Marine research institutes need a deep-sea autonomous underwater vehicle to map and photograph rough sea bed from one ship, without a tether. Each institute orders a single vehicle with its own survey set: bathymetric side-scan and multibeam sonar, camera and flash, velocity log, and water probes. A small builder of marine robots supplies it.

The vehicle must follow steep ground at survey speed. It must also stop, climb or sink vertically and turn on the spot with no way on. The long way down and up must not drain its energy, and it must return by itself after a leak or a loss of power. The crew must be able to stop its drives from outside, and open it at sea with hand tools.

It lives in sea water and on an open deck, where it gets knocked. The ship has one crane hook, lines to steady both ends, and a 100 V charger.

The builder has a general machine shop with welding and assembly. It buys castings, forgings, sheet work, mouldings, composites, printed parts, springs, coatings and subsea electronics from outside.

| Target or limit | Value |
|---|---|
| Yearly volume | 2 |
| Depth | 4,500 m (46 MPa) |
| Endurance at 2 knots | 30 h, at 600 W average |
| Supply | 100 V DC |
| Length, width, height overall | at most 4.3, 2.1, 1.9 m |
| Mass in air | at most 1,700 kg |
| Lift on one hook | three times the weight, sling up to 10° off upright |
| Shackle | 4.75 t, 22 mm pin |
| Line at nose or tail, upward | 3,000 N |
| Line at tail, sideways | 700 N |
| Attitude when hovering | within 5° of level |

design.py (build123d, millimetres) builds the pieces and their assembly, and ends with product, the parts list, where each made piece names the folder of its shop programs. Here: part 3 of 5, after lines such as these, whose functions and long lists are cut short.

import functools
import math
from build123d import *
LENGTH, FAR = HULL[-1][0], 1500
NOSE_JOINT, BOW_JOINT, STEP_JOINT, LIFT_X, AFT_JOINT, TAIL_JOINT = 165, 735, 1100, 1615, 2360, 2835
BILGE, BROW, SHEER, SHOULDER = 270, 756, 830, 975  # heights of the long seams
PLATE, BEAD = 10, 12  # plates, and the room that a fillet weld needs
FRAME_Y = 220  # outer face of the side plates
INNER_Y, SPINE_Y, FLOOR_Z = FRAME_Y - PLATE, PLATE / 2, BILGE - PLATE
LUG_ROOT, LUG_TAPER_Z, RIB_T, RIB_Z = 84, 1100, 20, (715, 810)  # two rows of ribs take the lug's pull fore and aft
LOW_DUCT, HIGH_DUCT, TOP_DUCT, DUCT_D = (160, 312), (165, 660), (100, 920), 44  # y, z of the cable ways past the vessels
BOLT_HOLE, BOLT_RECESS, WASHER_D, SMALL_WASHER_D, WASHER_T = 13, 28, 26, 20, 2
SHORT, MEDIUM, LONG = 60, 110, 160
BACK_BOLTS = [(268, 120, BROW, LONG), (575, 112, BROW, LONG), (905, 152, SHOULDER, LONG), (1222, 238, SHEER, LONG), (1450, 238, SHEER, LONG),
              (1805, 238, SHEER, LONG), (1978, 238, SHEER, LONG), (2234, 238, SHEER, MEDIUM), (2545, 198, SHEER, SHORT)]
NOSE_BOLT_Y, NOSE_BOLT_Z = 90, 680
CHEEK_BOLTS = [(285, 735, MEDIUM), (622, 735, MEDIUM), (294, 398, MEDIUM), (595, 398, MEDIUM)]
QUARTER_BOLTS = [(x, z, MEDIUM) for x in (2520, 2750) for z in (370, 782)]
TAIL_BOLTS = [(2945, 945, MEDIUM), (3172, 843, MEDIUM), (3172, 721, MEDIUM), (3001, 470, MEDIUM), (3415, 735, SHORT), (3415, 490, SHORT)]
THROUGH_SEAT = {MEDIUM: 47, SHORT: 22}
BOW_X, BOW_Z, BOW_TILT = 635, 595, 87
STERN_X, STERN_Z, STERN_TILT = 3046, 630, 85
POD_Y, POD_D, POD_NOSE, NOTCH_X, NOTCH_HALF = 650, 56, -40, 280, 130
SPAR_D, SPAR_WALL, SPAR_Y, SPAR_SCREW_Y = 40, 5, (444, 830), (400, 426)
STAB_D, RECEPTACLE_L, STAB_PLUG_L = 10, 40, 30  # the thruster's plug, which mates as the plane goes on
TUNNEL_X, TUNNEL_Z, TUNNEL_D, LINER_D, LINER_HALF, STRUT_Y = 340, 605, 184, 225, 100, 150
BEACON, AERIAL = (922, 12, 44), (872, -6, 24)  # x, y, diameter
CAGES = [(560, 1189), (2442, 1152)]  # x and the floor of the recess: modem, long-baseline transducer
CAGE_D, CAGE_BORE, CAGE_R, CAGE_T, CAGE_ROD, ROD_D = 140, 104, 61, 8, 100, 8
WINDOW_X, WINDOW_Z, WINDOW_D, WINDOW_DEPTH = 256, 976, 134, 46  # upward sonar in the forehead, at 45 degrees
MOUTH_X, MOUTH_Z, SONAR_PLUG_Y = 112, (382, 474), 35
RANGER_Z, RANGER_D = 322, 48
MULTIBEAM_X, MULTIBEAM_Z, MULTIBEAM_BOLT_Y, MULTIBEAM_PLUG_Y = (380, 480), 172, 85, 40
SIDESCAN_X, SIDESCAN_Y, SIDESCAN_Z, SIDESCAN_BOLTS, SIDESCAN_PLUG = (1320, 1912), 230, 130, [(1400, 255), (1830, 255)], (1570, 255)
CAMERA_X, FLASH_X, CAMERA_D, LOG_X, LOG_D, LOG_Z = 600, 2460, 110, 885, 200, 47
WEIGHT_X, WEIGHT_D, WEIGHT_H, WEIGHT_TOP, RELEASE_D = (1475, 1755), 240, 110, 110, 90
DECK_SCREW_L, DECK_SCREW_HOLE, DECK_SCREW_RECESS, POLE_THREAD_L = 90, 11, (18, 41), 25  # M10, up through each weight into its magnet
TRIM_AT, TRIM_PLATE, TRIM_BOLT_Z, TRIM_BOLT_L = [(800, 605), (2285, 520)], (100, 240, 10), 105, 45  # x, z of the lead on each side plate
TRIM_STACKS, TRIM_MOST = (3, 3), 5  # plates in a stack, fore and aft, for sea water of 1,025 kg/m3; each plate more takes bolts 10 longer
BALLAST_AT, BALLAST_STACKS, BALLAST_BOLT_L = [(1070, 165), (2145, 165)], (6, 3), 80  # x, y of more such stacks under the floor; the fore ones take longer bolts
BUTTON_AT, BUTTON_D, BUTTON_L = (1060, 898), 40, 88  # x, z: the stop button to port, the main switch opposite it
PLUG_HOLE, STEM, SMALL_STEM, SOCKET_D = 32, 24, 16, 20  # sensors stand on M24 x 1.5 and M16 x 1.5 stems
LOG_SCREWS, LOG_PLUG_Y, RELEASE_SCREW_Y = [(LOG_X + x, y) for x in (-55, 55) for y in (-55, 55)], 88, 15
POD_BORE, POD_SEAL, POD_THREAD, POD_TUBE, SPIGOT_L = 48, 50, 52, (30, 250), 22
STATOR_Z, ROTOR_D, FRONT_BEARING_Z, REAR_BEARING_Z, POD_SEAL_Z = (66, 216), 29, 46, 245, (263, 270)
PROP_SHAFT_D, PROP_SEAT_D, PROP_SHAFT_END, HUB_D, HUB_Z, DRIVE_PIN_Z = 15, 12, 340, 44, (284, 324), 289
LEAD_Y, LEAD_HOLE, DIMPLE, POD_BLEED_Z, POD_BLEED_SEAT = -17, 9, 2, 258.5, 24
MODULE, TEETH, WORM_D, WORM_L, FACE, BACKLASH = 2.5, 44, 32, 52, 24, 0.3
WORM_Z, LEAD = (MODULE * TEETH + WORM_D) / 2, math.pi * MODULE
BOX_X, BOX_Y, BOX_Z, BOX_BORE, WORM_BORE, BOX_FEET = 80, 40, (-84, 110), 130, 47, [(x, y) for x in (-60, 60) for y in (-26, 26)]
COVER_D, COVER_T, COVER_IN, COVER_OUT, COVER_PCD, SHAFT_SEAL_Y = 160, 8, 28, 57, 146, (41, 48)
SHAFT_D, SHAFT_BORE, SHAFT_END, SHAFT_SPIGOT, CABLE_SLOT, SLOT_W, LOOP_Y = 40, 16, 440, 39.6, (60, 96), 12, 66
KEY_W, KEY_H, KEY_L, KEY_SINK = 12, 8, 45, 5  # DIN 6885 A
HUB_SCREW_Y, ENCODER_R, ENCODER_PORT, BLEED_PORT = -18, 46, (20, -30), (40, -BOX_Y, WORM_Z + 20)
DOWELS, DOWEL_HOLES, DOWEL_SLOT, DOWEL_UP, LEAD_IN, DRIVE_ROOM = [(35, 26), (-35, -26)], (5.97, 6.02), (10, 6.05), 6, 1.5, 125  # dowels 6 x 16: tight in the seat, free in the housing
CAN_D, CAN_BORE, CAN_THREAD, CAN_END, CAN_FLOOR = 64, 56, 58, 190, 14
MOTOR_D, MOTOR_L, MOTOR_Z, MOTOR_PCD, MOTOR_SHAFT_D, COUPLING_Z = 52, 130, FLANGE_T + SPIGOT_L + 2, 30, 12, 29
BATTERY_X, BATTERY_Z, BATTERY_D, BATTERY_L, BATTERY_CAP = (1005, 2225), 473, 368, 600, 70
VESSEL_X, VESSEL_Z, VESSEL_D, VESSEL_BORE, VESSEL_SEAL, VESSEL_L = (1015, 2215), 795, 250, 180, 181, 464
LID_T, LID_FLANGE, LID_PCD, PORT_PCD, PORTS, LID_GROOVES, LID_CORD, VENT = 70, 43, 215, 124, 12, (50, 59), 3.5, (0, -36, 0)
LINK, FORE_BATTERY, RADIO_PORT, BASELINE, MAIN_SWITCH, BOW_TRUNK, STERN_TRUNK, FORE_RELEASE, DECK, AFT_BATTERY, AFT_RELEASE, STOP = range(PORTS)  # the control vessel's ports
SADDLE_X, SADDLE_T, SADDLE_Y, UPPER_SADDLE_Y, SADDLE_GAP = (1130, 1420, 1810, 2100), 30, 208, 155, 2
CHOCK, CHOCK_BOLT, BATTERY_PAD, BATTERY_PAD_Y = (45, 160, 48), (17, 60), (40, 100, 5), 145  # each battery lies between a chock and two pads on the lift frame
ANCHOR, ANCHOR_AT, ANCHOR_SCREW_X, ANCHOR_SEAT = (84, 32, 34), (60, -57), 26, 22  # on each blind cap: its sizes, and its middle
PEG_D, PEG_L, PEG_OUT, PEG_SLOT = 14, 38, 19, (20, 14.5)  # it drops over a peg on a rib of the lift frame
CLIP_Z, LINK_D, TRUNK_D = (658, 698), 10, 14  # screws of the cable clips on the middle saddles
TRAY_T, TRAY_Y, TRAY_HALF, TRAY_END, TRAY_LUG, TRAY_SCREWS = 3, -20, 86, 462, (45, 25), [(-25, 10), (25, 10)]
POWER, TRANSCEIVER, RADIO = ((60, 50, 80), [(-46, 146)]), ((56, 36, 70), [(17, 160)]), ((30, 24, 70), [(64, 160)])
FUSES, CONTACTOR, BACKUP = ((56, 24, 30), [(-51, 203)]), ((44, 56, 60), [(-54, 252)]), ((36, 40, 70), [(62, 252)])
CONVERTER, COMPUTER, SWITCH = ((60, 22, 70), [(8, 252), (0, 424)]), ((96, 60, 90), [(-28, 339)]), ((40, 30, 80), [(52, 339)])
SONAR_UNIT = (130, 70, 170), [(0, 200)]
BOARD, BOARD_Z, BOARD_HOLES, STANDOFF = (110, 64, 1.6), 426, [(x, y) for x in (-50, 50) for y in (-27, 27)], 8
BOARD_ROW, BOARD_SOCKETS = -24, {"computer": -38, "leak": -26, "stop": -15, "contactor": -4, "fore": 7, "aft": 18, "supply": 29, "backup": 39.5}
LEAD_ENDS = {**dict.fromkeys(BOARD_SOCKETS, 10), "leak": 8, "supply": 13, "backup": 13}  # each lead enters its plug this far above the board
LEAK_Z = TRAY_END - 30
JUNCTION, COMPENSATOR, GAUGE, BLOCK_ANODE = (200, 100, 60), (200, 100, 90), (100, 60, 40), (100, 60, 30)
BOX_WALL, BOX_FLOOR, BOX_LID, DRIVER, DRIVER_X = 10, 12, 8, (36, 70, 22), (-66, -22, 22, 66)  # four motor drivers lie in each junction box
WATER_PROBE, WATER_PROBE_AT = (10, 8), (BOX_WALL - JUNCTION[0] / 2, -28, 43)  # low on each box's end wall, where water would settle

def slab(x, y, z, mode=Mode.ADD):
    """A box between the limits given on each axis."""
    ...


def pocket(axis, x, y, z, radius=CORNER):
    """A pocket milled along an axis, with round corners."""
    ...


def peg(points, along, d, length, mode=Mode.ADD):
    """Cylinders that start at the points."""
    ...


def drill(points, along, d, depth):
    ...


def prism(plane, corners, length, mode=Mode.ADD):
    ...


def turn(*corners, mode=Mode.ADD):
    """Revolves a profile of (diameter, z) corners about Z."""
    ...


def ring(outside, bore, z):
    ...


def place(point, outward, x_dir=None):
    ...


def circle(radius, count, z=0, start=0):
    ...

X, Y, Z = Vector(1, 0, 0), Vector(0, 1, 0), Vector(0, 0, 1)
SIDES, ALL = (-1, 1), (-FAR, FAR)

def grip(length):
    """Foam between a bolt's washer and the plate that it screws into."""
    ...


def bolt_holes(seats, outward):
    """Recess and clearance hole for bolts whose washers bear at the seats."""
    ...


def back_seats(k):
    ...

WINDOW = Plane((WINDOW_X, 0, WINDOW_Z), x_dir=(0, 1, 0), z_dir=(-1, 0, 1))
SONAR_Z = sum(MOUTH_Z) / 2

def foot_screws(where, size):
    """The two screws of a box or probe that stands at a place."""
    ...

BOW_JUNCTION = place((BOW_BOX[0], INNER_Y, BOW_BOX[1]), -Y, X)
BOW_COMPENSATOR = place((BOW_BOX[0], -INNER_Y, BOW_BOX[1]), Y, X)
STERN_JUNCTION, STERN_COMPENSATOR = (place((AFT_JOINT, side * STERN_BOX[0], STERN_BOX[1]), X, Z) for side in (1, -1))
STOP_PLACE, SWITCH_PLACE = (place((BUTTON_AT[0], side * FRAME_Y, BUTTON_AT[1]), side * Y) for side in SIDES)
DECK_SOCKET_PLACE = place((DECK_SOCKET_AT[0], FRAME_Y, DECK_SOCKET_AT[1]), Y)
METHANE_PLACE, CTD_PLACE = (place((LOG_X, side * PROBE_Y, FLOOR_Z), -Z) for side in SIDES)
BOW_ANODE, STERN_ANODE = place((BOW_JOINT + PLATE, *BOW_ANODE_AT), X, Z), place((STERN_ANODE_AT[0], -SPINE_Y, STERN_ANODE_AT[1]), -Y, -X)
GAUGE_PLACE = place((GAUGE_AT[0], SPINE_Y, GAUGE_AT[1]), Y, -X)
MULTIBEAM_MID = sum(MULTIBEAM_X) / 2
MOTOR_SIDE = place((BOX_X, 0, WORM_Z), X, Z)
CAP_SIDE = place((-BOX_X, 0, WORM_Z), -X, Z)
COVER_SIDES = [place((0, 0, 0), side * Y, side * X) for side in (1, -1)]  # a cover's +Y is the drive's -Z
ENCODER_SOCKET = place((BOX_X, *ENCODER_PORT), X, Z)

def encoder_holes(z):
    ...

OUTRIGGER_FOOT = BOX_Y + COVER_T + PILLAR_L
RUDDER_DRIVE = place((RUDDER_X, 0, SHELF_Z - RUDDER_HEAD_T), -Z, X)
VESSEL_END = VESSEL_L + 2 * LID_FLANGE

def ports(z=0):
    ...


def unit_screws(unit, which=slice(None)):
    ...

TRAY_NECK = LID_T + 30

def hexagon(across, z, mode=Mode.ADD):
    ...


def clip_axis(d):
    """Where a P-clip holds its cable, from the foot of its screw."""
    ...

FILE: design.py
def make_heat_strip():
    """A soft channel on a tray's edge, as the vessel's wall squeezes it."""
    with BuildPart() as strip:
        slab((TRAY_HALF - 5, VESSEL_BORE), (TRAY_Y - TRAY_T - 1.5, TRAY_Y + 1.5), (TRAY_NECK + 8, TRAY_END))
        peg([(0, 0, 0)], Z, VESSEL_BORE, VESSEL_L, Mode.INTERSECT)
        slab((0, TRAY_HALF), (TRAY_Y - TRAY_T, TRAY_Y), ALL, Mode.SUBTRACT)
    return strip.part


def make_battery_pad():
    with BuildPart() as pad:
        Box(*BATTERY_PAD, align=(Align.CENTER, Align.CENTER, Align.MIN))
    return pad.part


def make_water_probe():
    with BuildPart() as probe:
        peg([WATER_PROBE_AT], X, *WATER_PROBE)
    return probe.part


def make_leak_probe():
    """Hangs under a tray, with its tip just off the bottom of the vessel."""
    with BuildPart() as probe:
        peg([(0, TRAY_Y - TRAY_T, LEAK_Z)], -Y, 18, 3)
        peg([(0, TRAY_Y - TRAY_T, LEAK_Z)], -Y, 10, VESSEL_BORE / 2 + TRAY_Y - TRAY_T - 1)
    return probe.part


@functools.cache
def make_hull_bolt(length, washer=WASHER_D):
    tip = WASHER_T - length
    with BuildPart() as bolt:
        turn((0, tip), (8.8, tip), (10, tip + 0.6), (10, 0), (washer, 0), (washer, WASHER_T), (16, WASHER_T), (16, WASHER_T + 9), (14, WASHER_T + 10), (0, WASHER_T + 10))
        hexagon(8, (WASHER_T + 5, WASHER_T + 10), Mode.SUBTRACT)
    return bolt.part


NUT_H = 12


@functools.cache
def make_flange_nut():
    """M10 with a nylon insert, on a captive washer."""
    with BuildPart() as nut:
        turn((0, 0), (WASHER_D, 0), (WASHER_D, WASHER_T), (15, WASHER_T), (15, NUT_H), (0, NUT_H))
        hexagon(16, (WASHER_T, NUT_H - 2))
        drill([(0, 0, 0)], Z, 10, NUT_H)
    return nut.part


@functools.cache
def make_pin(d, low, high):
    """Dowel pins, set screws and threaded rods."""
    with BuildPart() as pin:
        turn((0, low), (d - 1.2, low), (d, low + 0.6), (d, high - 0.6), (d - 1.2, high), (0, high))
    return pin.part


@functools.cache
def make_sleeve(outside, bore, length):
    with BuildPart() as sleeve:
        ring(outside, bore, (0, length))
    return sleeve.part


def make_inner_ring(bore, outside, width):
    return make_sleeve(bore + 0.32 * (outside - bore), bore, width)


def make_outer_ring(bore, outside, width):
    return make_sleeve(outside, bore + 0.32 * (outside - bore) + 0.6, width)


B6900, B6002, B6204, B61908 = (10, 22, 6), (15, 32, 9), (20, 47, 14), (SHAFT_D, 62, 12)  # open, with C3 play, since the cold tightens their seats


@functools.cache
def make_o_ring(bore, cord):
    with BuildPart() as seal:
        Torus((bore + cord) / 2, cord / 2)
    return seal.part


@functools.cache
def make_lip_seal(shaft, outside):
    """DIN 3760 A, 7 wide, open toward +Z."""
    with BuildPart() as seal:  # its rubber case is 0.2 oversize as sold, and is drawn as pressed in
        turn((outside - 0.8, 0), (outside, 0.7), (outside, 6.3), (outside - 0.8, 7), (outside - 3, 7), (outside - 3, 2), (shaft + 4.2, 2), (shaft + 5, 5.6), (shaft + 3.2, 6.6), (shaft, 5), (shaft + 3, 2), (shaft + 3, 0))
    return seal.part


def make_key():
    with BuildPart() as key:
        with BuildSketch(Plane.YZ.offset(SHAFT_D / 2 - KEY_SINK)):
            SlotOverall(KEY_L, KEY_W, rotation=90)
        extrude(amount=KEY_H)
    return key.part


def make_standoff():
    with BuildPart() as standoff:
        hexagon(5.5, (0, STANDOFF))
        peg([(0, 0, 0)], -Z, 3, 6)
        drill([(0, 0, STANDOFF)], -Z, 3, 6)
    return standoff.part


PLUG_L, SOCKET_L = 54, 25


def make_connector():
    """A bulkhead connector, sealed on its face, with its keyed plug and locking sleeve."""
    with BuildPart() as connector:
        turn((0, -12), (SMALL_STEM, -12), (SMALL_STEM, 0), (22, 0), (22, 10), (18, 10), (18, 14), (24, 14), (24, 40), (16, 44), (15, PLUG_L), (0, PLUG_L))
    return connector.part


# ================================================================ bought units
def socket(point, along, length=SOCKET_L):
    peg([point], along, SOCKET_D, length)


def stem(z, thread=STEM, plate=PLATE):
    """A threaded stem down through a plate, with the plug beyond it."""
    peg([(0, 0, z)], -Z, thread, plate)
    peg([(0, 0, z - plate)], -Z, thread - 4, SOCKET_L)


def make_stator():
    with BuildPart() as stator:
        ring(POD_BORE - 0.2, ROTOR_D + 1, STATOR_Z)
        ring(POD_BORE - 0.2, 44, (POD_TUBE[0] + SPIGOT_L, STATOR_Z[0]))  # the skirt of its potting stops on the pod's head
    return stator.part


def make_rotor():
    with BuildPart() as rotor:
        ring(ROTOR_D, PROP_SHAFT_D + 0.04, STATOR_Z)
        ring(19, PROP_SHAFT_D + 0.04, (STATOR_Z[1], REAR_BEARING_Z))
    return rotor.part


def make_gearmotor_case():
    with BuildPart() as case:
        turn((MOTOR_SHAFT_D + 0.4, MOTOR_Z - 2), (22, MOTOR_Z - 2), (22, MOTOR_Z), (MOTOR_D, MOTOR_Z), (MOTOR_D, MOTOR_Z + 62), (MOTOR_D - 7, MOTOR_Z + 62),
             (MOTOR_D - 7, MOTOR_Z + MOTOR_L), (0, MOTOR_Z + MOTOR_L), (0, MOTOR_Z + 20), (MOTOR_SHAFT_D + 0.4, MOTOR_Z + 20))
        drill(circle(MOTOR_PCD / 2, 4, MOTOR_Z), Z, 4, 10)
    return case.part


def make_gearmotor_output():
    with BuildPart() as output:
        peg([(0, 0, 0)], Z, MOTOR_SHAFT_D, MOTOR_Z + 19.8)
        slab((0, 7.5), (-1.98, 1.98), (3, COUPLING_Z - 1))
    return output.part


def make_encoder_stator():
    with BuildPart() as stator:
        ring(106, 64, (COVER_IN - 6, COVER_IN))
        drill(encoder_holes(0), Z, 6.6, COVER_IN)
    return stator.part


def make_encoder_rotor():
    with BuildPart() as rotor:
        ring(78, 60.1, (FACE / 2, COVER_IN - 7))
    return rotor.part


BATTERY_OUTLET = Vector(-1, 1, 0).normalized()
BATTERY_PLUG = Vector(0, 0, -14) + BATTERY_OUTLET * 50


def make_battery_tube():
    with BuildPart() as tube:
        ring(BATTERY_D, BATTERY_D - 44, (BATTERY_CAP, BATTERY_L - BATTERY_CAP))
        peg([(0, 0, BATTERY_L)], -Z, BATTERY_D, BATTERY_CAP)
    return tube.part


def make_battery_cap():
    with BuildPart() as cap:
        peg([(0, 0, 0)], Z, BATTERY_D, BATTERY_CAP)
        ring(BATTERY_D - 44, BATTERY_D - 60, (BATTERY_CAP, BATTERY_CAP + 18))
        peg([(0, 0, 0)], -Z, 50, 26)
        socket(BATTERY_PLUG, -BATTERY_OUTLET, 50)
    return cap.part


def make_battery_cells():
    """Three blocks of 3.5 kWh."""
    with BuildPart() as cells:
        peg([(0, 0, BATTERY_L - BATTERY_CAP)], -Z, 320, 440)
    return cells.part


def make_unit(unit):
    """Electronics on a tray: two M3 holes in the base."""
    (wide, high, long), _ = unit
    with BuildPart() as box:
        slab((-wide / 2, wide / 2), (0, high), (-long / 2, long / 2))
        chamfer(box.edges().group_by(Axis.Y)[-1], 2)
        drill([(0, 0, side * (long / 2 - 8)) for side in SIDES], Y, 3, 8)
    return box.part


def foot(size):
    long, wide, _ = size
    slab((-long / 2 - 18, long / 2 + 18), (-wide / 2, wide / 2), (0, 8))
    drill([p.position for p in foot_screws(Location(), size)], -Z, 6.6, 8)


LID_SOCKETS = [*[(x, y) for x in DRIVER_X for y in (-24, 24)], (0, 0)]
OIL_PORT, LEVEL_PORT = ((x, 0, COMPENSATOR[2] + 20) for x in (-22, 60))  # on a compensator: its hose, and its level sensor's lead
BOX_RIM, DRIVER_TOP = JUNCTION[2] - BOX_LID, BOX_FLOOR + DRIVER[2]
LID_SCREWS = [(x, side * (JUNCTION[1] - BOX_WALL) / 2) for x in (-80, 0, 80) for side in SIDES]


def driver_screws(middles=DRIVER_X):
    return [(x, side * (DRIVER[1] / 2 - 5)) for x in middles for side in SIDES]


def box_outline(z):
    with BuildSketch(Plane.XY.offset(z)) as outline:
        RectangleRounded(*JUNCTION[:2], 12)
    return outline.sketch


def make_junction_box():
    """The drivers lie in its oil, and shed their heat through its floor."""
    long, wide, _ = JUNCTION
    with BuildPart() as box:
        extrude(box_outline(0), BOX_RIM)
        foot(JUNCTION)
        socket((long / 2, 0, 35), X)
        pocket(Axis.Z, (BOX_WALL - long / 2, long / 2 - BOX_WALL), (BOX_WALL - wide / 2, wide / 2 - BOX_WALL), (BOX_FLOOR, FAR), 5)
        drill([(x, y, BOX_RIM) for x, y in LID_SCREWS], -Z, 4, 12)
        drill([(x, y, BOX_FLOOR) for x, y in driver_screws()], -Z, 3, 10)
    return box.part


def make_junction_lid():
    with BuildPart() as lid:
        extrude(box_outline(BOX_RIM), BOX_LID)
        peg([(x, y, JUNCTION[2]) for x, y in LID_SOCKETS], Z, SOCKET_D, SOCKET_L)
        drill([(x, y, BOX_RIM) for x, y in LID_SCREWS], Z, 4.5, BOX_LID)
    return lid.part

def make_motor_driver():
    wide, long, high = DRIVER
    with BuildPart() as driver:
        slab((-wide / 2, wide / 2), (-long / 2, long / 2), (0, high))
        chamfer(driver.edges().filter_by(Axis.Z), 2)
        drill([(x, y, 0) for x, y in driver_screws([0])], Z, 3.4, high)
    return driver.part


def make_block_anode():
    long, wide, high = BLOCK_ANODE
    with BuildPart() as anode:
        slab((-long / 2, long / 2), (-wide / 2, wide / 2), (0, high))
        chamfer(anode.edges().group_by(Axis.Z)[-1], 6)
        foot(BLOCK_ANODE)
    return anode.part


def make_trim_plate():
    wide, high, thick = TRIM_PLATE
    with BuildPart() as plate:
        with BuildSketch():
            RectangleRounded(wide, high, 10)
        extrude(amount=thick)
        drill([(0, side * TRIM_BOLT_Z, 0) for side in SIDES], Z, 11, thick)
    return plate.part


def make_receptacle():
    """Bonded in the end of a cross shaft, on the hose from the junction box."""
    with BuildPart() as receptacle:
        turn((0, -RECEPTACLE_L), (SHAFT_BORE - 0.1, -RECEPTACLE_L), (SHAFT_BORE - 0.1, 0), (22, 0), (22, 2), (STAB_D + 2, 2), (STAB_D + 0.2, 0), (STAB_D + 0.2, -22), (0, -22))
    return receptacle.part


def make_stab_plug():
    """Bonded in the root of a spar, on the hose from the pod."""
    body = SPAR_D - 2 * SPAR_WALL - 0.1
    with BuildPart() as plug:
        turn((0, -24), (STAB_D - 2, -24), (STAB_D, -22), (STAB_D, -1.5), (32, -1.5), (32, 0), (body, 0), (body, STAB_PLUG_L), (0, STAB_PLUG_L))
    return plug.part


def make_compensator():
    """A spring behind a rolling diaphragm keeps the oil 0.5 bar above the sea; a sensor reads how far it has gone."""
    long, _, d = COMPENSATOR
    with BuildPart() as vessel:
        foot(COMPENSATOR)
        peg([(-long / 2, 0, d / 2 + 5)], X, d, long)
        peg([OIL_PORT, LEVEL_PORT], -Z, 12, 20)
    return vessel.part


def probe_plug(size):
    return Vector(size[0] / 2 + SOCKET_L, 0, size[2] / 2 + 6)


def make_probe(size):
    with BuildPart() as probe:
        foot(size)
        peg([(-size[0] / 2, 0, size[2] / 2 + 6)], X, size[2], size[0])
        socket(probe_plug(size), -X)
    return probe.part


def make_stem_sensor(d, length, thread=STEM, plate=PLATE, rim=3):
    """A cylinder that stands on a plate at z = 0."""
    with BuildPart() as sensor:
        peg([(0, 0, 0)], Z, d, length)
        fillet(sensor.edges().group_by(Axis.Z)[-1], rim)
        stem(0, thread, plate)
    return sensor.part


BEACON_L, AERIAL_L, STROBE_L, BEACON_COLLAR = 560, 620, 50, (60, 320)


def make_beacon():
    with BuildPart() as beacon:
        add(make_stem_sensor(BEACON[2], BEACON_L))
        peg([(0, 0, BEACON_COLLAR[1])], Z, BEACON_COLLAR[0], 25)
        drill([(0, 0, BEACON_L)], -Z, STEM, 16)
    return beacon.part


def make_strobe():
    with BuildPart() as dome:
        peg([(0, 0, BEACON_L)], Z, BEACON[2] - 8, STROBE_L)
        fillet(dome.edges().group_by(Axis.Z)[-1], 14)
        peg([(0, 0, BEACON_L)], -Z, STEM, 12)
    return dome.part


def make_upward_sonar():
    with BuildPart() as sonar:
        peg([(0, 0, 0)], Z, WINDOW_D + 0.6, WINDOW_DEPTH - 6)
        fillet(sonar.edges().group_by(Axis.Z)[-1], 4)
        socket((0, 0, 0), -Z, 30)
    return sonar.part


def make_forward_sonar():
    with BuildPart() as sonar:
        with BuildSketch(Plane((MOUTH_X, 0, MOUTH_Z[0] + 6))):
            Ellipse(80, 120)
        extrude(amount=MOUTH_Z[1] - MOUTH_Z[0] - 12)
        slab((MOUTH_X, FAR), ALL, ALL, Mode.SUBTRACT)
        socket((MOUTH_X, SONAR_PLUG_Y, SONAR_Z), X, NOSE_JOINT + 2 * PLATE - MOUTH_X)
        drill([(MOUTH_X, side * NOSE_BOLT_Y, SONAR_Z) for side in SIDES], -X, 10, 22)
    return sonar.part


MULTIBEAM_SEATS = [(MULTIBEAM_MID, side * MULTIBEAM_BOLT_Y, FLOOR_Z - grip(MEDIUM)) for side in SIDES]
SIDESCAN_SEATS = [(x, y, FLOOR_Z - grip(LONG)) for x, y in SIDESCAN_BOLTS]


def make_multibeam():
    with BuildPart() as array:
        with BuildSketch(Plane.YZ.offset(MULTIBEAM_X[0] + 2)):
            with BuildLine():
                ThreePointArc((-140, 140), (0, 95), (140, 140))
                Polyline((140, 140), (155, MULTIBEAM_Z), (-155, MULTIBEAM_Z), (-140, 140))
            make_face()
        extrude(amount=MULTIBEAM_X[1] - MULTIBEAM_X[0] - 4)
        socket((MULTIBEAM_MID, MULTIBEAM_PLUG_Y, MULTIBEAM_Z), Z, 68)
        bolt_holes(MULTIBEAM_SEATS, -Z)
    return array.part


def make_sidescan():
    with BuildPart() as array:
        prism(Plane.YZ.offset(SIDESCAN_X[0] + 6), [(SIDESCAN_Y + 4, SIDESCAN_Z), (304, SIDESCAN_Z), (296, 102), (260, 60), (SIDESCAN_Y + 4, 60)], SIDESCAN_X[1] - SIDESCAN_X[0] - 12)
        socket((*SIDESCAN_PLUG, SIDESCAN_Z), Z)
        bolt_holes(SIDESCAN_SEATS, -Z)
    return array.part


def make_velocity_log():
    """Four beams, 30 degrees off the vertical."""
    with BuildPart() as log:
        turn((0, LOG_Z - 22), (70, LOG_Z - 32), (LOG_D, LOG_Z + 8), (LOG_D, FLOOR_Z), (0, FLOOR_Z))
        for x, y, _ in circle(1, 4, start=45):
            peg([(62 * x, 62 * y, LOG_Z)], (0.5 * x, 0.5 * y, -0.866), 70, 22)
        socket((0, LOG_PLUG_Y, FLOOR_Z), Z, PLATE + SOCKET_L)
        drill([(x - LOG_X, y, FLOOR_Z) for x, y in LOG_SCREWS], -Z, 8, 20)
    return log.part


INERTIAL_H = 150


def make_inertial_unit():
    with BuildPart() as unit:
        slab((-70, 70), (-70, 70), (0, PLATE))
        peg([(0, 0, 0)], Z, 130, INERTIAL_H)
        socket((0, -50, INERTIAL_H), Z)
        drill([(x - LOG_X, y, 0) for x, y in LOG_SCREWS], Z, 9, PLATE)
    return unit.part


RELEASE_PLUG = Vector(RELEASE_D / 2, 0, 232)


def make_release():
    """Holds its weight only while it has current; two grooves flood its face, and the thread in its pole takes the deck screw."""
    with BuildPart() as magnet:
        turn((0, WEIGHT_TOP), (RELEASE_D, WEIGHT_TOP), (RELEASE_D, 200), (50, 205), (50, FLOOR_Z), (0, FLOOR_Z))
        slab((-2, 2), ALL, (0, WEIGHT_TOP + 2), Mode.SUBTRACT)
        slab(ALL, (-2, 2), (0, WEIGHT_TOP + 2), Mode.SUBTRACT)
        drill([(0, 0, WEIGHT_TOP)], Z, 10, POLE_THREAD_L)
        socket(RELEASE_PLUG, -X, RELEASE_D / 2)
        drill([(0, side * RELEASE_SCREW_Y, FLOOR_Z) for side in SIDES], -Z, 6, 14)
    return magnet.part


# ================================================================ where the units stand
FLIP, HERE = Rot(180, 0, 0), Location()
TILTS = BOW_TILT, -STERN_TILT  # as each drive sees it: the stern one is turned end for end
DRIVES = [Pos(BOW_X, 0, BOW_Z), Pos(STERN_X, 0, STERN_Z) * Rot(0, 0, 180)]
PLANES = [Pos(BOW_X, 0, BOW_Z) * Rot(0, BOW_TILT, 0), Pos(STERN_X, 0, STERN_Z) * Rot(0, STERN_TILT, 0)]
SHAFTS = [drive * Rot(0, tilt, 0) * place((0, 0, 0), Y, Z) for drive, tilt in zip(DRIVES, TILTS)]
WORMS = [drive * place((0, 0, WORM_Z), X, Z) * Rot(0, 0, -TEETH * tilt) for drive, tilt in zip(DRIVES, TILTS)]
COVERS = [drive * side for drive in DRIVES for side in COVER_SIDES]
WORM_CAPS = [drive * CAP_SIDE for drive in DRIVES]
MOTORS = [drive * MOTOR_SIDE for drive in DRIVES] + [RUDDER_DRIVE]
OUTPUTS = [worm * Pos(0, 0, BOX_X) for worm in WORMS] + [RUDDER_DRIVE]
WINGS = [pair * side for pair in PLANES for side in (HERE, FLIP)]  # starboard first
STRUT = Pos(TUNNEL_X, STRUT_Y, TUNNEL_Z)
PODS = [wing_place * Pos(0, POD_Y, 0) * Rot(0, 90, 0) for wing_place in WINGS] + [STRUT * place((0, 0, 0), -Y, -X)]
VESSELS = [place((x, 0, VESSEL_Z), way * X, way * Y) for x, way in zip(VESSEL_X, (1, -1))]  # payload, control
BATTERIES = [place((x, 0, BATTERY_Z), way * X, way * Y) for x, way in zip(BATTERY_X, (1, -1))]
LIDS = [vessel * end for vessel in VESSELS for end in (HERE, Pos(0, 0, VESSEL_END) * FLIP)]
PAYLOAD, CONTROL = VESSELS
ANODES = [pod * Pos(0, 0, NOTCH_X) for pod in PODS] + [motor * Pos(0, 0, CAN_END) for motor in MOTORS] + [lid * FLIP for lid in LIDS]
BOXES = [BOW_JUNCTION, STERN_JUNCTION]
TRIM = [(place((x, side * FRAME_Y, z), side * Y, X), count) for side in (1, -1) for (x, z), count in zip(TRIM_AT, TRIM_STACKS)]
TRIM += [(place((x, side * y, FLOOR_Z), -Z, Y), count) for (x, y), count in zip(BALLAST_AT, BALLAST_STACKS) for side in SIDES]
TRIM_BOLTED, BALLAST_BOLTED = ([stack for stack in TRIM if (stack[1] > TRIM_MOST) == tall] for tall in (False, True))
PEGS = [lid * place((ANCHOR_AT[0], VESSEL_Z - RIB_Z[1] - RIB_T, -PEG_OUT), -Y) for lid in LIDS[1::2]]
BATTERY_PADS = [place((LIFT_X + way * PLATE / 2, side * BATTERY_PAD_Y, BATTERY_Z), way * X, Y) for way in SIDES for side in SIDES]
DECK_SCREW_SEATS = [(x, 0, WEIGHT_TOP - WEIGHT_H + DECK_SCREW_RECESS[1]) for x in WEIGHT_X]
RIBS = [Pos(LIFT_X, 0, z + RIB_T / 2) * half * side for half in (HERE, Rot(0, 0, 180)) for z in RIB_Z for side in (HERE, FLIP)]  # aft first
LINK_CLIPS = [place((x, -UPPER_SADDLE_Y, z), -Y, Z) for z in CLIP_Z for x in SADDLE_X]
TRUNK_CLIPS = [place((x, UPPER_SADDLE_Y, CLIP_Z[1]), Y, Z) for x in SADDLE_X]
CAGE_PLACES = [Pos(x, 0, z) for x, z in CAGES]
MAST_DECK_TOP = SHOULDER + PLATE


def on(places, points, outward=Z):
    """Places at the points of each unit, turned the way that a screw's head looks."""
    return [unit * place(p, outward) for unit in places for p in points]


def at(points, outward=Z):
    return on([HERE], points, outward)


def seal_pair(places, z):
    """Two lip seals back to back: one is open to the oil, the other to the sea. Grease fills the little room between them, and their webs follow it as it shrinks at depth."""
    return [seal for unit in places for seal in (unit * Pos(0, 0, z[0] + 7) * FLIP, unit * Pos(0, 0, z[1]))]


def on_tray(vessel, unit, which=slice(None)):
    return [vessel * Pos(x, TRAY_Y, z) for x, z in unit[1][which]]


def through_seats(bolts, length, side):
    return at([(x, side * THROUGH_SEAT[length], z) for x, z, each in bolts if each == length], side * Y)


def saddle_seats(y, z):
    return [Pos(x, side * y, z) for x in SADDLE_X for side in SIDES]


def back_bolts(length):
    return at([p for k, bolt in enumerate(BACK_BOLTS) if bolt[3] == length for p in back_seats(k)])


SPINE_BOLTS = CHEEK_BOLTS + QUARTER_BOLTS + TAIL_BOLTS
FIRST, SECOND = slice(0, 1), slice(1, 2)
PAYLOAD_UNITS = unit_screws(SONAR_UNIT) + unit_screws(COMPUTER) + unit_screws(SWITCH) + unit_screws(CONVERTER, SECOND)
CONTROL_UNITS = [p for unit in (POWER, TRANSCEIVER, RADIO, FUSES, CONTACTOR, BACKUP, COMPUTER, SWITCH) for p in unit_screws(unit)] + unit_screws(CONVERTER, FIRST)
FOOTED = [(BOW_JUNCTION, JUNCTION), (STERN_JUNCTION, JUNCTION), (BOW_COMPENSATOR, COMPENSATOR), (STERN_COMPENSATOR, COMPENSATOR),
          (BOW_ANODE, BLOCK_ANODE), (STERN_ANODE, BLOCK_ANODE), (GAUGE_PLACE, GAUGE)]
COVER_SCREWS, OUTRIGGER_SCREWS = circle(COVER_PCD / 2, 3, BOX_Y + COVER_T, 60), circle(COVER_PCD / 2, 3, OUTRIGGER_FOOT + PLATE)


# ================================================================ harness
def spot(unit, *point):
    return (unit * Pos(*point)).position


def numbers(vector):
    return [round(v, 3) + 0.0 for v in vector]


def cable(d, corners, moving=(), body=None, bend=3.6, finish="black rubber"):
    """A cable from corner to corner, each rounded to so many diameters; the last corners may ride on a moving body."""
    points = [Vector(p) for p in (*corners, *moving)]
    ways = [(b - a).normalized() for a, b in zip(points, points[1:])]
    through = [["frame" if corners else body, numbers(points[0]), numbers(ways[0])]]
    for k, corner in enumerate(points[1:-1], 1):
        reach = bend * d * math.tan(math.radians(ways[k - 1].get_angle(ways[k]) / 2))
        for p, way in ((corner - ways[k - 1] * reach, ways[k - 1]), (corner + ways[k] * reach, ways[k])):
            if reach > 0.5 and (p - Vector(through[-1][1])).length > 2:
                through.append([body if k >= len(corners) else "frame", numbers(p), numbers(way)])
    return {"d": d, "finish": finish, "through": through + [[body or "frame", numbers(points[-1]), numbers(ways[-1])]]}


def from_port(vessel, k, out):
    """The end of a vessel's plug, and the first corner beyond it."""
    x, y, _ = ports()[k]
    return [spot(vessel, x, y, -PLUG_L), spot(vessel, x, y, -PLUG_L - out)]


def from_box(box, k, out):
    return [spot(box, *LID_SOCKETS[k], JUNCTION[2] + SOCKET_L + more) for more in (0, out)]


def into(unit, plug, way, lead):
    return [spot(unit, Vector(plug) + way * lead), spot(unit, plug)]


def into_stem(point, way, lead, plate=PLATE):
    return into(HERE, Vector(point) + way * (plate + SOCKET_L), way, lead)


def thruster_lead(k, way_in):
    """A slack loop round the cross shaft, then along its bore to the receptacle."""
    side, planes, r = (1, -1)[k % 2], PLANES[k // 2], 50
    y = side * LOOP_Y
    moving = [(-r, y, r), (0, y, r + 3), (0, y, 0), (0, side * (SHAFT_END - RECEPTACLE_L), 0)]
    return cable(7, [*way_in, spot(planes, -r, y, -r)], [spot(planes, *p) for p in moving], ("bow planes", "stern planes")[k // 2], 3.3)


def pod_lead(k):
    """From the plug along the spar to the stator."""
    side, planes, plug, body = (1, -1)[k % 2], PLANES[k // 2], SPAR_Y[0] + STAB_PLUG_L, ("bow planes", "stern planes")[k // 2]
    corners = [(0, plug), (0, plug + 20), (-10.5, plug + 80), (-10.5, POD_Y + LEAD_Y), (STATOR_Z[0], POD_Y + LEAD_Y)]
    return cable(7, [], [spot(planes, x, side * y, 0) for x, y in corners], body, 3.3)


def harness():
    (low_y, low_z), (top_y, top_z), bay, aft = LOW_DUCT, TOP_DUCT, BOW_JOINT + 40, AFT_JOINT - 30
    battery, link, trunk = (tuple(spot(clip, clip_axis(d)))[1:] for clip, d in ((LINK_CLIPS[0], LINK_D), (LINK_CLIPS[-1], LINK_D), (TRUNK_CLIPS[0], TRUNK_D)))
    bow_loop = [[(BOW_X + 90, y, BOW_Z - 38), (BOW_X + 45, y, BOW_Z - 38), (BOW_X, y, BOW_Z - 56), (BOW_X - 52, y, BOW_Z - 40)] for y in (LOOP_Y, -LOOP_Y)]
    stern_loop = [[(STERN_X - 130, y, STERN_Z - 36), (STERN_X - 48, y, STERN_Z - 36)] for y in (LOOP_Y, -LOOP_Y)]
    motor_plugs = [into(motor, (0, 0, CAN_END + PLUG_L), Z, 30) for motor in MOTORS]
    encoder_plugs = [into(drive * ENCODER_SOCKET, (0, 0, PLUG_L), Z, 30) for drive in DRIVES]
    trunk_plugs = [into(box, (JUNCTION[0] / 2 + SOCKET_L, 0, 35), X, lead) for box, lead in ((BOW_JUNCTION, 25), (STERN_JUNCTION, 109))]
    oil_plugs, level_plugs = ([into(vessel, port, Z, lead) for vessel in (BOW_COMPENSATOR, STERN_COMPENSATOR)] for port, lead in ((OIL_PORT, 30), (LEVEL_PORT, 35)))
    battery_plugs = [into(unit, BATTERY_PLUG, BATTERY_OUTLET, lead) for unit, lead in zip(BATTERIES, (175, 120))]
    return [
        # batteries, trunks and link
        cable(LINK_D, [*from_port(CONTROL, FORE_BATTERY, 60), (aft, *battery), (BATTERY_X[0] + 80, *battery), *battery_plugs[0]]),
        cable(LINK_D, [*from_port(CONTROL, AFT_BATTERY, 62), (aft, 120, BATTERY_Z + 120), *battery_plugs[1]]),
        cable(TRUNK_D, [*from_port(CONTROL, BOW_TRUNK, 58), (aft, *trunk), (BATTERY_X[0] + 80, *trunk), *trunk_plugs[0]], finish="orange rubber"),
        cable(TRUNK_D, [from_port(CONTROL, STERN_TRUNK, 0)[0], *trunk_plugs[1]], finish="orange rubber"),
        cable(LINK_D, [*from_port(CONTROL, LINK, 45), (aft - 15, *link), (BATTERY_X[0] + 50, *link), (990, link[0], 750), (915, link[0], 750), *from_port(PAYLOAD, 8, 46)[::-1]], finish="blue rubber"),
        # control vessel
        cable(8, [*from_port(CONTROL, BASELINE, 40), (AFT_JOINT + 10, 0, 865), *into_stem((CAGES[1][0], 0, CAGES[1][1] + CAGE_T), -Z, CAGES[1][1] - 890, CAGE_T)]),
        cable(6, [*from_port(CONTROL, RADIO_PORT, 35), (aft - 25, -top_y, top_z + 10), (STEP_JOINT - 100, -top_y, top_z + 10), *into_stem((*AERIAL[:2], MAST_DECK_TOP), -Z, 40)]),
        *[cable(6, [*from_port(CONTROL, k, out), (VESSEL_X[1] + PLUG_L + out, side * top_y, top_z - 6), (BUTTON_AT[0], side * top_y, top_z - 6), *into_stem(unit.position, -side * Y, 25)])
          for k, out, side, unit in ((STOP, 26, -1, STOP_PLACE), (MAIN_SWITCH, 35, 1, SWITCH_PLACE))],
        cable(LINK_D, [*from_port(CONTROL, DECK, 46), *into_stem(DECK_SOCKET_PLACE.position, -Y, 50)]),
        cable(7, [*from_port(CONTROL, FORE_RELEASE, 26), (aft - 30, low_y - 8, low_z), (1560, low_y - 8, low_z), (1560, low_y - 8, RELEASE_PLUG.Z), *into(Pos(WEIGHT_X[0], 0, 0), RELEASE_PLUG, X, 40)]),
        cable(7, [*from_port(CONTROL, AFT_RELEASE, 30), (aft - 30, 8 - low_y, low_z), (1670, 8 - low_y, low_z), (1670, 8 - low_y, RELEASE_PLUG.Z), *into(Pos(WEIGHT_X[1], 0, 0) * Rot(0, 0, 180), RELEASE_PLUG, X, 40)]),
        # payload vessel
        cable(8, [*from_port(PAYLOAD, 2, 80), (bay, 0, 825), *into_stem((CAGES[0][0], 0, CAGES[0][1] + CAGE_T), -Z, CAGES[0][1] - 850, CAGE_T)]),
        cable(8, [*from_port(PAYLOAD, 3, 80), (bay, -25, 805), (400, -25, 805), (WINDOW_X + 45, 0, 805), *into(WINDOW.location, (0, 0, -30), -Z, 34)]),
        cable(8, [*from_port(PAYLOAD, 1, 186), (bay, 44, 345), (235, SONAR_PLUG_Y, 345), *into(HERE, (NOSE_JOINT + 2 * PLATE, SONAR_PLUG_Y, SONAR_Z), X, 50)]),
        cable(8, [*from_port(PAYLOAD, 4, 186), (bay, -44, RANGER_Z), (330, -44, RANGER_Z), *into_stem((NOSE_JOINT, 0, RANGER_Z), X, 40)]),
        cable(8, [*from_port(PAYLOAD, 0, 180), (bay + 6, 60, 328), (520, 60, 328), *into(HERE, (MULTIBEAM_MID, MULTIBEAM_PLUG_Y, MULTIBEAM_Z + 68), Z, 88)]),
        cable(8, [*from_port(PAYLOAD, 5, 180), (bay + 6, -60, 345), (680, -60, 345), *into_stem((CAMERA_X, 0, FLOOR_Z), Z, 50)]),
        cable(8, [*from_port(PAYLOAD, 11, 70), (LOG_X + 20, 60, 520), *into(HERE, (LOG_X, LOG_PLUG_Y, BILGE + SOCKET_L), Z, 160)]),
        cable(8, [*from_port(PAYLOAD, 6, 70), (LOG_X + 20, -60, 560), *into(HERE, (LOG_X, -50, BILGE + INERTIAL_H + SOCKET_L), Z, 40)]),
        *[cable(8, [*from_port(PAYLOAD, k, 40), (945, side * 60, 560), (962, side * (low_y + 6), low_z + 6), (SIDESCAN_PLUG[0] + 6, side * (low_y + 6), low_z + 6), (SIDESCAN_PLUG[0] + 6, side * (low_y + 6), 228),
                    *into(HERE, (SIDESCAN_PLUG[0], side * SIDESCAN_PLUG[1], SIDESCAN_Z + SOCKET_L), Z, 73)]) for k, side in ((10, 1), (7, -1))],
        # bow junction box: oil-filled hoses carry the leads of motors and encoders; the clear one comes from the compensator
        thruster_lead(0, [*from_box(BOW_JUNCTION, 0, 45), *bow_loop[0]]),
        thruster_lead(1, [*from_box(BOW_JUNCTION, 2, 45), (830, -LOOP_Y, BOW_Z - 10), *bow_loop[1]]),
        cable(7, [*from_box(BOW_JUNCTION, 1, 35), (bay + 20, 90, 800), (bay - 50, 40, 803), (TUNNEL_X, 40, 803), (TUNNEL_X, STRUT_Y + 3, 803), (TUNNEL_X, STRUT_Y + 10.5, TUNNEL_Z - LEAD_Y),
                  spot(PODS[4], 0, LEAD_Y, STATOR_Z[0])], bend=3.3),
        cable(7, [*from_box(BOW_JUNCTION, 7, 50), (motor_plugs[0][0].X, 40, 674), *motor_plugs[0]]),
        cable(6, [*from_box(BOW_JUNCTION, 4, 60), (850, 30, 570), *encoder_plugs[0]]),
        cable(6, [*from_box(BOW_JUNCTION, 6, 60), (900, -40, 600), *oil_plugs[0]], finish="clear"),
        cable(5, [*from_box(BOW_JUNCTION, 8, 62), (880, 55, 735), (900, -50, 735), *level_plugs[0]]),
        cable(6, [*from_box(BOW_JUNCTION, 3, 25), (870, 100, 560), *into_stem(CTD_PLACE.position, Z, 150)]),
        cable(6, [*from_box(BOW_JUNCTION, 5, 45), (900, 85, 540), (890, -100, 530), *into_stem(METHANE_PLACE.position, Z, 150)]),
        *[pod_lead(k) for k in range(4)],
        # stern junction box
        thruster_lead(2, [*from_box(STERN_JUNCTION, 6, 200), *stern_loop[0]]),
        thruster_lead(3, [*from_box(STERN_JUNCTION, 7, 130), (2760, -LOOP_Y, STERN_Z - 36), *stern_loop[1]]),
        cable(7, [*from_box(STERN_JUNCTION, 5, 120), *motor_plugs[1]]),
        cable(6, [*from_box(STERN_JUNCTION, 4, 250), *encoder_plugs[1]]),
        cable(7, [*from_box(STERN_JUNCTION, 2, 330), (2900, 44, 518), (3075, 44, 518), (3130, 40, 466), (3165, 40, 466), *motor_plugs[2]]),
        cable(6, [*from_box(STERN_JUNCTION, 3, 55), *oil_plugs[1]], finish="clear"),
        cable(5, [*from_box(STERN_JUNCTION, 8, 60), (2505, -20, 540), *level_plugs[1]]),
        cable(6, [*from_box(STERN_JUNCTION, 1, 100), *into(GAUGE_PLACE, probe_plug(GAUGE), X, 30)]),
        cable(7, [*from_box(STERN_JUNCTION, 0, 35), (FLASH_X + 15, 85, 410), (FLASH_X, 75, 345), *into_stem((FLASH_X, 0, FLOOR_Z), Z, 50)]),
    ]


def tray_wire(vessel, start, end, d=3, finish="red rubber", over=0):
    """A wire that arches from one place on a tray to another."""
    top = max(start[1], end[1], over) + 4.2 * d
    return cable(d, [spot(vessel, *p) for p in (start, (start[0], top, start[2]), (end[0], top, end[2]), end)], finish=finish)


def port_wire(vessel, k, end, d=4, finish="red rubber", over=50):
    """A wire from the back of a connector to the top of a unit."""
    x, y, _ = ports()[k]
    top, past_lug = max(end[1] + 4.5 * d, over), [(math.copysign(74, x), -8, LID_T + 22)] * (y < TRAY_Y)
    return cable(d, [spot(vessel, *p) for p in ((x, y, 12), (x, y, LID_T + 16), *past_lug, (0.8 * x, top, TRAY_NECK + 8), (end[0], top, end[2]), end)], finish=finish)


def terminal(unit, k=0, dx=0, dz=0):
    (_, high, _), places = unit
    return places[k][0] + dx, TRAY_Y + high, places[k][1] + dz


def leak_wire(vessel, end):
    """From the probe round the end of the tray."""
    low, top, past = TRAY_Y - 20, end[1] + 22, TRAY_END + 9
    return cable(2, [spot(vessel, *p) for p in ((0, low, LEAK_Z + 5), (0, low, past), (end[0], top, past), (end[0], top, end[2]), end)], finish="yellow rubber")


def box_wires(box, motors, signals):
    """The trunk's bus runs over the four drivers; each driver feeds a port of the lid, and the other leads go straight to theirs. The first driver reads the water probe."""
    inlet, bus = JUNCTION[0] / 2 - BOX_WALL, DRIVER_TOP + 11

    def port(k):
        return *LID_SOCKETS[k], BOX_RIM

    runs = [(3, "orange", [(inlet, 0, bus), (x + 6, 0, bus), (x, 0, DRIVER_TOP)]) for x in DRIVER_X[:-1]] + [(3, "orange", [(inlet, 0, bus), (DRIVER_X[-1], 0, DRIVER_TOP)])]
    runs += [(3, "red", [(x, 0.6 * port(k)[1], DRIVER_TOP), port(k)]) for x, k in zip(DRIVER_X, motors)] + [(2, "blue", [(inlet, 0, bus), port(k)]) for k in signals]
    runs += [(2, "yellow", [Vector(WATER_PROBE_AT) + X * WATER_PROBE[1], (DRIVER_X[0] - 6, -20, DRIVER_TOP)])]
    return [cable(d, [spot(box, *p) for p in run], bend=3, finish=colour + " rubber") for d, colour, run in runs]


def wiring():
    board = {name: (x, TRAY_Y + STANDOFF + BOARD[2] + LEAD_ENDS[name], BOARD_Z + BOARD_ROW) for name, x in BOARD_SOCKETS.items()}
    return [
        # control vessel: power
        *[port_wire(CONTROL, k, terminal(POWER, 0, dx, dz)) for k, dx, dz in ((FORE_BATTERY, 20, -15), (AFT_BATTERY, 10, -15), (DECK, 0, -15), (LINK, 20, 0))],
        *[port_wire(CONTROL, k, terminal(FUSES, 0, dx, -6), finish="orange rubber") for k, dx in ((BOW_TRUNK, -12), (STERN_TRUNK, 12))],
        tray_wire(CONTROL, terminal(CONTACTOR, 0, -8, -8), terminal(FUSES, 0, 0, 8), 4, "orange rubber"),
        tray_wire(CONTROL, terminal(POWER, 0, 0, 25), terminal(CONTACTOR, 0, 4), 4), tray_wire(CONTROL, terminal(POWER, 0, 20, 25), terminal(CONVERTER, 0, -20, -25)),
        *[port_wire(CONTROL, k, terminal(CONVERTER, 0, dx, -20), 3) for k, dx in ((BOW_TRUNK, -5), (STERN_TRUNK, 5))],
        *[tray_wire(CONTROL, terminal(CONVERTER, 0, dx, dz), terminal(unit, 0, -10, 10)) for unit, dx, dz in ((COMPUTER, -15, 0), (SWITCH, 10, 15), (TRANSCEIVER, 0, 0), (RADIO, 20, -10), (BACKUP, 15, 5))],
        *[port_wire(CONTROL, MAIN_SWITCH, end, 2, "yellow rubber") for end in (terminal(POWER, 0, -10), terminal(BACKUP, 0, -5, -20))],
        # control vessel: data
        tray_wire(CONTROL, terminal(COMPUTER, 0, 30), terminal(SWITCH, 0, 0, 20), finish="blue rubber"),
        *[port_wire(CONTROL, k, end, 3, "blue rubber", 55) for k, end in ((LINK, terminal(SWITCH, 0, -10)), (DECK, terminal(SWITCH, 0, -4, -15)), (BOW_TRUNK, terminal(COMPUTER, 0, 0, -30)),
                                                                          (STERN_TRUNK, terminal(COMPUTER, 0, 10, -30)), (RADIO_PORT, terminal(RADIO, 0, -5, -15)), (BASELINE, terminal(TRANSCEIVER, 0, 0, -15)))],
        *[tray_wire(CONTROL, terminal(unit, 0, dx, 25), terminal(COMPUTER, 0, to, -20), finish="blue rubber") for unit, dx, to in ((POWER, 10, 20), (TRANSCEIVER, 10, 30), (RADIO, -10, 40))],
        # inside the junction boxes and the drives
        *box_wires(BOW_JUNCTION, (0, 1, 2, 7), (3, 4, 5, 8)), *box_wires(STERN_JUNCTION, (2, 5, 7, 6), (0, 1, 4, 8)),
        *[cable(5, [spot(motor, 0, 0, z) for z in (CAN_END - 12, MOTOR_Z + MOTOR_L)], finish="red rubber") for motor in MOTORS],
        *[cable(3, [spot(drive, *p) for p in ((BOX_X - 12, *ENCODER_PORT), (44, COVER_IN - 3, ENCODER_PORT[1]))], finish="blue rubber") for drive in DRIVES],
        # safety board
        tray_wire(CONTROL, terminal(CONVERTER, 0, 20, 25), board["supply"], over=20), tray_wire(CONTROL, terminal(BACKUP), board["backup"]), leak_wire(CONTROL, board["leak"]),
        *[port_wire(CONTROL, k, board[name], 3, "yellow rubber") for k, name in ((STOP, "stop"), (FORE_RELEASE, "fore"), (AFT_RELEASE, "aft"))],
        tray_wire(CONTROL, terminal(CONTACTOR, 0, 12, 25), board["contactor"], finish="yellow rubber", over=44), tray_wire(CONTROL, terminal(COMPUTER, 0, -10, 20), board["computer"], finish="yellow rubber"),
        # payload vessel
        *[port_wire(PAYLOAD, k, terminal(SONAR_UNIT, 0, 0.6 * ports()[k][0], -30 + 0.4 * ports()[k][1]), 3, "blue rubber") for k in range(PORTS) if k not in (8, 9)],
        port_wire(PAYLOAD, 8, terminal(CONVERTER, 1, -15), over=72), port_wire(PAYLOAD, 8, terminal(SWITCH, 0, -10, -20), 3, "blue rubber", 66), tray_wire(PAYLOAD, terminal(CONVERTER, 1, 15), terminal(SONAR_UNIT, 0, 0, 70)),
        tray_wire(PAYLOAD, terminal(SONAR_UNIT, 0, 20, 70), terminal(SWITCH, 0, -10), finish="blue rubber"), tray_wire(PAYLOAD, terminal(SWITCH, 0, 0, 20), terminal(COMPUTER, 0, 20, 20), finish="blue rubber"),
        tray_wire(PAYLOAD, terminal(CONVERTER, 1), terminal(COMPUTER, 0, 20, 35)), tray_wire(PAYLOAD, terminal(CONVERTER, 1, 22), terminal(SWITCH, 0, 0, 30)), leak_wire(PAYLOAD, terminal(COMPUTER, 0, 0, 30)),
    ]


# ================================================================ order of assembly
def lot(name, size=1, k=0):
    """The names of the k-th batch of a piece's copies."""
    return [f"{name}-{k * size + n + 1}" for n in range(size)]


def one(name, k=0):
    return f"{name}-{k + 1}"


def turned(unit, way):
    return numbers(spot(unit, way) - unit.position)


def put(copies, way=None, travel=0, unit=HERE):
    step = {"put": [copies] if isinstance(copies, str) else copies}
    return {**step, "from": turned(unit, way), "travel": travel} if way else step


def lead_in(copies, *moves, unit=HERE):
    return {**put(copies), "path": [turned(unit, move) for move in moves]}


def group(name, *steps):
    return {"group": name, "steps": list(steps)}


def bearing(name, k=0):
    return [one(name + " outer", k), one(name + " inner", k)]


def anode_steps(n, travel):
    return [put(one("Anode", n), Z, travel, ANODES[n]), put(lot("Anode screw", 2, n), Z, travel, ANODES[n])]


def propeller_name(k):
    return one("Tunnel propeller") if k == 4 else one(("Right-hand propeller", "Left-hand propeller")[k % 2], k // 2)


def pod_steps(k, *head_moves):
    """The head goes on its spar and the empty tube on the head. The stator then slides in without turning, as its hose is drawn through the head and potted."""
    pod, out = PODS[k], 560
    return [
        group(f"pod head {k}", put(one("Pod head", k)), put(one("Pod O-ring", 2 * k), Z, 20, pod), put(bearing("Front bearing", k), Z, 20, pod)),
        group(f"rotor {k}", put(one("Propeller shaft", k)), put(one("Thruster rotor", k), Z, 290, pod), put(bearing("Rear bearing", k), Z, 110, pod)),
        group(f"pod cap {k}", put(one("Pod cap", k)), put(one("Propeller seal", 2 * k + 1), -Z, 60, pod), put(one("Propeller seal", 2 * k), -Z, 60, pod),
              put(one("Pod O-ring", 2 * k + 1), -Z, 20, pod), put(one("Bleed screw", k), X, 20, pod)),
        group(f"propeller {k}", put(propeller_name(k)), put(one("Hub sleeve", k), -Z, 50, pod)),
    ], [
        lead_in(f"@pod head {k}", *head_moves, unit=pod), put(one("Pod lock screw", k), -Z, 200, pod), *[put(one(name, k), Z, out, pod) for name in ("Pod tube", "Hose sleeve", "Thruster stator")],
        *[put(f"@{name} {k}", Z, out, pod) for name in ("rotor", "pod cap")], *anode_steps(k, out), lead_in(one("Drive pin", k), X * 30, Z * out, unit=pod),
    ]


def propeller_steps(k):
    return [put(f"@propeller {k}", Z, 150, PODS[k]), put(one("Propeller nut", k), Z, 120, PODS[k])]

def wing_steps(k):
    unit, (groups, pod) = WINGS[k], pod_steps(k, Y * 230)
    return [
        *groups,
        group(f"plane {k}", put(one("Spar", k)), put(one("Spar socket", k), -Y, 100, unit), *pod, put(one("Thruster plug", k), -Y, 150, unit), put(one("Plane face", k), Z, 60, unit), put(one("Plane back", k), -Z, 60, unit), *propeller_steps(k)),
        put(f"@plane {k}", Y, 120, unit), put(lot("Spar screw", 2, 2 * k), Z, 50, unit), put(lot("Spar screw", 2, 2 * k + 1), -Z, 50, unit),
    ]


def tunnel_steps():
    """The thruster is built and bled on its strut, and slid into the tunnel from starboard."""
    groups, pod = pod_steps(4, Y * 60)
    return [*groups, group("tunnel thruster", put("Strut-1"), put("Strut grommet-1", Z, 20), *pod, *propeller_steps(4)),
            put("Tunnel liner-1", Y, 150), lead_in("@tunnel thruster", Z, Y * 450), put(lot("Strut screw", 4), Z, 30)]


def motor_group(k):
    unit, name = MOTORS[k], ("Tilt gearmotor", "Rudder gearmotor")[k // 2]
    return group(f"motor {k}", put(one("Motor adapter", k)), put(one("Register O-ring", k), -Z, 20, unit), put(one("Can O-ring", k), Z, 20, unit),
                 put([one(name, k % 2), one(name + " output", k % 2)], Z, 50, unit), put(lot("Gearmotor screw", 4, k), -Z, 60, unit), put(one("Motor can", k), Z, 170, unit), *anode_steps(5 + k, 20))


def cover_groups(n):
    unit, k = COVERS[n], n // 2
    inside = [put(lot("Cover pin", 2, k), -Z, 20, unit)] if n % 2 else [put(one("Encoder stator", k), -Z, 20, unit), put(lot("Encoder screw", 2, k), -Z, 30, unit)]
    return [
        group(f"cover {n}", put(one("Tilt cover", n)), put(one("Shaft seal", 2 * n + 1), -Z, 40, unit), put(one("Shaft seal", 2 * n), -Z, 40, unit),
              put(bearing("Shaft bearing", n), -Z, 20, unit), put(one("Cover O-ring", n), -Z, 20, unit), *inside),
        group(f"outrigger {n}", put(one("Outrigger flange", n)), put(one("Outrigger", n), Z, 20, unit), put(one("Shaft bush", n), Z, 40, unit)),
    ]


def drive_steps(k):
    unit, shaft, sides = DRIVES[k], SHAFTS[k], (2 * k, 2 * k + 1)
    away = ((X * 300, Z * 700), (X * 300, Y * 400))[k]
    return [
        group(f"cross shaft {k}", put(one("Cross shaft", k)), put(one("Wheel key", k), X, 20, shaft), put(one("Worm wheel", k), Z, 480, shaft), put(one("Hub screw", k), Y, 30, shaft),
              put(one("Stop pin", k), -Z, 40, shaft), put(one("Encoder rotor", k), Z, 440, shaft), put(lot("Slot liner", 2, k), X, 20, shaft)),
        group(f"worm {k}", put(one("Worm", k)), put(bearing("Worm bearing", 2 * k), X, 60, unit), put(bearing("Worm bearing", 2 * k + 1), -X, 40, unit)),
        group(f"worm cap {k}", put(one("Worm cap", k)), put(one("Register O-ring", 3 + k), X, 20, unit)),
        *cover_groups(sides[0]), *cover_groups(sides[1]), motor_group(k),
        group(f"tilt drive {k}", put(one("Tilt housing", k)), put(f"@worm {k}", X, 170, unit), lead_in(f"@cross shaft {k}", -Z * 6, Y * 500, unit=unit),
              *[step for n in sides for step in (put(f"@cover {n}", Z, 440, COVERS[n]), put(lot("Cover screw", 3, n), Z, 30, COVERS[n]), put(lot("Outrigger pillar", 3, n), Z, 10, COVERS[n]),
                                                 put(f"@outrigger {n}", Z, 380, COVERS[n]), put(lot("Outrigger screw", 3, n), Z, 60, COVERS[n]))],
              put(f"@worm cap {k}", -X, 30, unit), put(lot("Worm cap screw", 4, k), -X, 30, unit), put(one("Bleed screw", 5 + k), -Y, 420, unit)),
        put(lot("Seat dowel", 2, k), Z, 20), lead_in(f"@tilt drive {k}", Z * (DOWEL_UP + 1), Y * 55, X * (24 * k - 12), Y * 650), put(lot("Seat screw", 4, k), -Z, 280),
        lead_in(f"@motor {k}", *((X * 320, Z * 700), (X * 60, Y * 400))[k], unit=unit), lead_in(lot("Adapter screw", 4, k), *away, unit=unit),
        lead_in(one("Drive connector", 3 + k), away[0], Y * 50, away[1], unit=unit), *[put(one("Shaft receptacle", n), Y, 50, WINGS[n]) for n in sides],
    ]


def vessel_steps(k):
    unit, blind = VESSELS[k], LIDS[2 * k + 1]
    units = [one("Computer", k), one("Network hub", k), one("Converter", k), *(["Power module-1", "Baseline transceiver-1", "Radio-1", "Trunk fuses-1", "Contactor-1", "Backup battery-1"] if k else ["Sonar processor-1"])]
    connectors = lot("Vessel connector", PORTS, k)[:-1] + ["Aerial connector-1" if k else one("Vessel connector", PORTS - 1)]
    screws = lot("Unit screw", len(PAYLOAD_UNITS + CONTROL_UNITS))
    board = [put(lot("Standoff", 4), Y, 20, unit), put("Safety board-1", Y, 20, unit), put(lot("Board screw", 4), Y, 20, unit)] * k
    return [
        group(f"rack {k}", put(one("Connector cap", k)), put(lot("Vessel O-ring", 2, 2 * k)[0], Z, 30, unit), put(lot("Vessel O-ring", 2, 2 * k)[1], Z, 30, unit),
              *anode_steps(8 + 2 * k, 20), put(connectors, -Z, 30, unit), put(one("Tray", k), Z, 20, unit), put(lot("Tray screw", 2, k), Z, 30, unit), put(units, Y, 80, unit),
              put(one("Heat strip", 2 * k), X, 30, unit), put(one("Heat strip", 2 * k + 1), -X, 30, unit),
              put(screws[len(PAYLOAD_UNITS):] if k else screws[:len(PAYLOAD_UNITS)], -Y, 20, unit), *board, put(one("Leak probe", k), -Y, 50, unit)),
        group(f"blind cap {k}", put(one("Blind cap", k)), *anode_steps(9 + 2 * k, 20), *[put(seal, Z, 30, blind) for seal in lot("Vessel O-ring", 2, 2 * k + 1)]),
        group(f"vessel {k}", put(one("Vessel tube", k)), put(f"@rack {k}", -Z, 480, unit), put(lot("Vessel screw", 4, 2 * k), -Z, 70, unit),
              put(f"@blind cap {k}", -Z, 50, blind), put(lot("Vessel screw", 4, 2 * k + 1), -Z, 70, blind), put(one("Vent plug", k), -Z, 80, unit),
              put(one("Vessel anchor", k), -Z, 20, blind), put(lot("Anchor screw", 2, k), -Z, 60, blind)),
        put(f"@vessel {k}", Z, 400),
    ]


def cage_steps(k, transducer):
    return [group(f"cage {k}", put(one("Cage seat", k)), put(lot("Cage rod", 6, k), Z, 20), put(transducer, Z, 150), put(one("Cage ring", k), Z, 10), put(lot("Cage screw", 6, k), Z, 30)),
            put(f"@cage {k}", Z, 100)]


def box_group(k):
    box = BOXES[k]
    return group(f"junction {k}", put(one("Junction box", k)), put(lot("Motor driver", 4, k), Z, 50, box), put(lot("Driver screw", 8, k), Z, 50, box), put(one("Water probe", k), Z, 20, box),
                 put(one("Junction lid", k), Z, 10, box), put(lot("Lid screw", 6, k), Z, 30, box))


def foot_steps(n, *moves):
    name = ["@junction 0", "@junction 1", "Compensator-1", "Compensator-2", "Block anode-1", "Block anode-2", "Depth gauge-1"][n]
    return [lead_in(copy, *moves) for copy in (name, *lot("Foot screw", 2, n))]


def battery_steps(k):
    """It is lowered clear of its pads, pushed against them, and chocked."""
    unit = BATTERIES[k]
    return [group(f"battery {k}", put([one("Battery housing", k), one("Battery cells", k), one("Battery cap", k)])), put(lot("Battery pad", 2, k), -Z, 20, unit),
            lead_in(f"@battery {k}", Y * 10, -Z * 33, Y * 750, unit=unit), lead_in(one("Battery chock", k), X * 110, Y * 750, unit=unit), put(lot("Chock bolt", 2, k), Z, 750)]


def trim_steps():
    steps, plates = [], iter(lot("Trim plate", sum(count for _, count in TRIM)))
    for bolt, stacks in (("Trim bolt", TRIM_BOLTED), ("Ballast bolt", BALLAST_BOLTED)):
        for k, (unit, count) in enumerate(stacks):
            steps += [*[put(next(plates), Z, 20, unit) for _ in range(count)], put(lot(bolt, 2, k), Z, BALLAST_BOLT_L, unit)]
    return steps


def weight_steps(k):
    return [group(f"weight {k}", put(one("Drop weight", k)), put(lot("Ejector spring", 2, k), Z, 40)), put(f"@weight {k}", -Z, 130), put(one("Deck screw", k), -Z, 140)]


def bolts_at(name, points, x):
    """The bolts among these that lie between two stations."""
    return [one(name, k) for k, p in enumerate(points) if x[0] < p[0] < x[1]]


def spine_bolts(x):
    medium, short = ([b for b in SPINE_BOLTS if b[2] == length] for length in (MEDIUM, SHORT))
    return [put(bolts_at("Spine bolt", medium, x) + bolts_at("Stub bolt", short, x), -Y, 400), put(bolts_at("Spine nut", medium + short, x), Y, 300)]
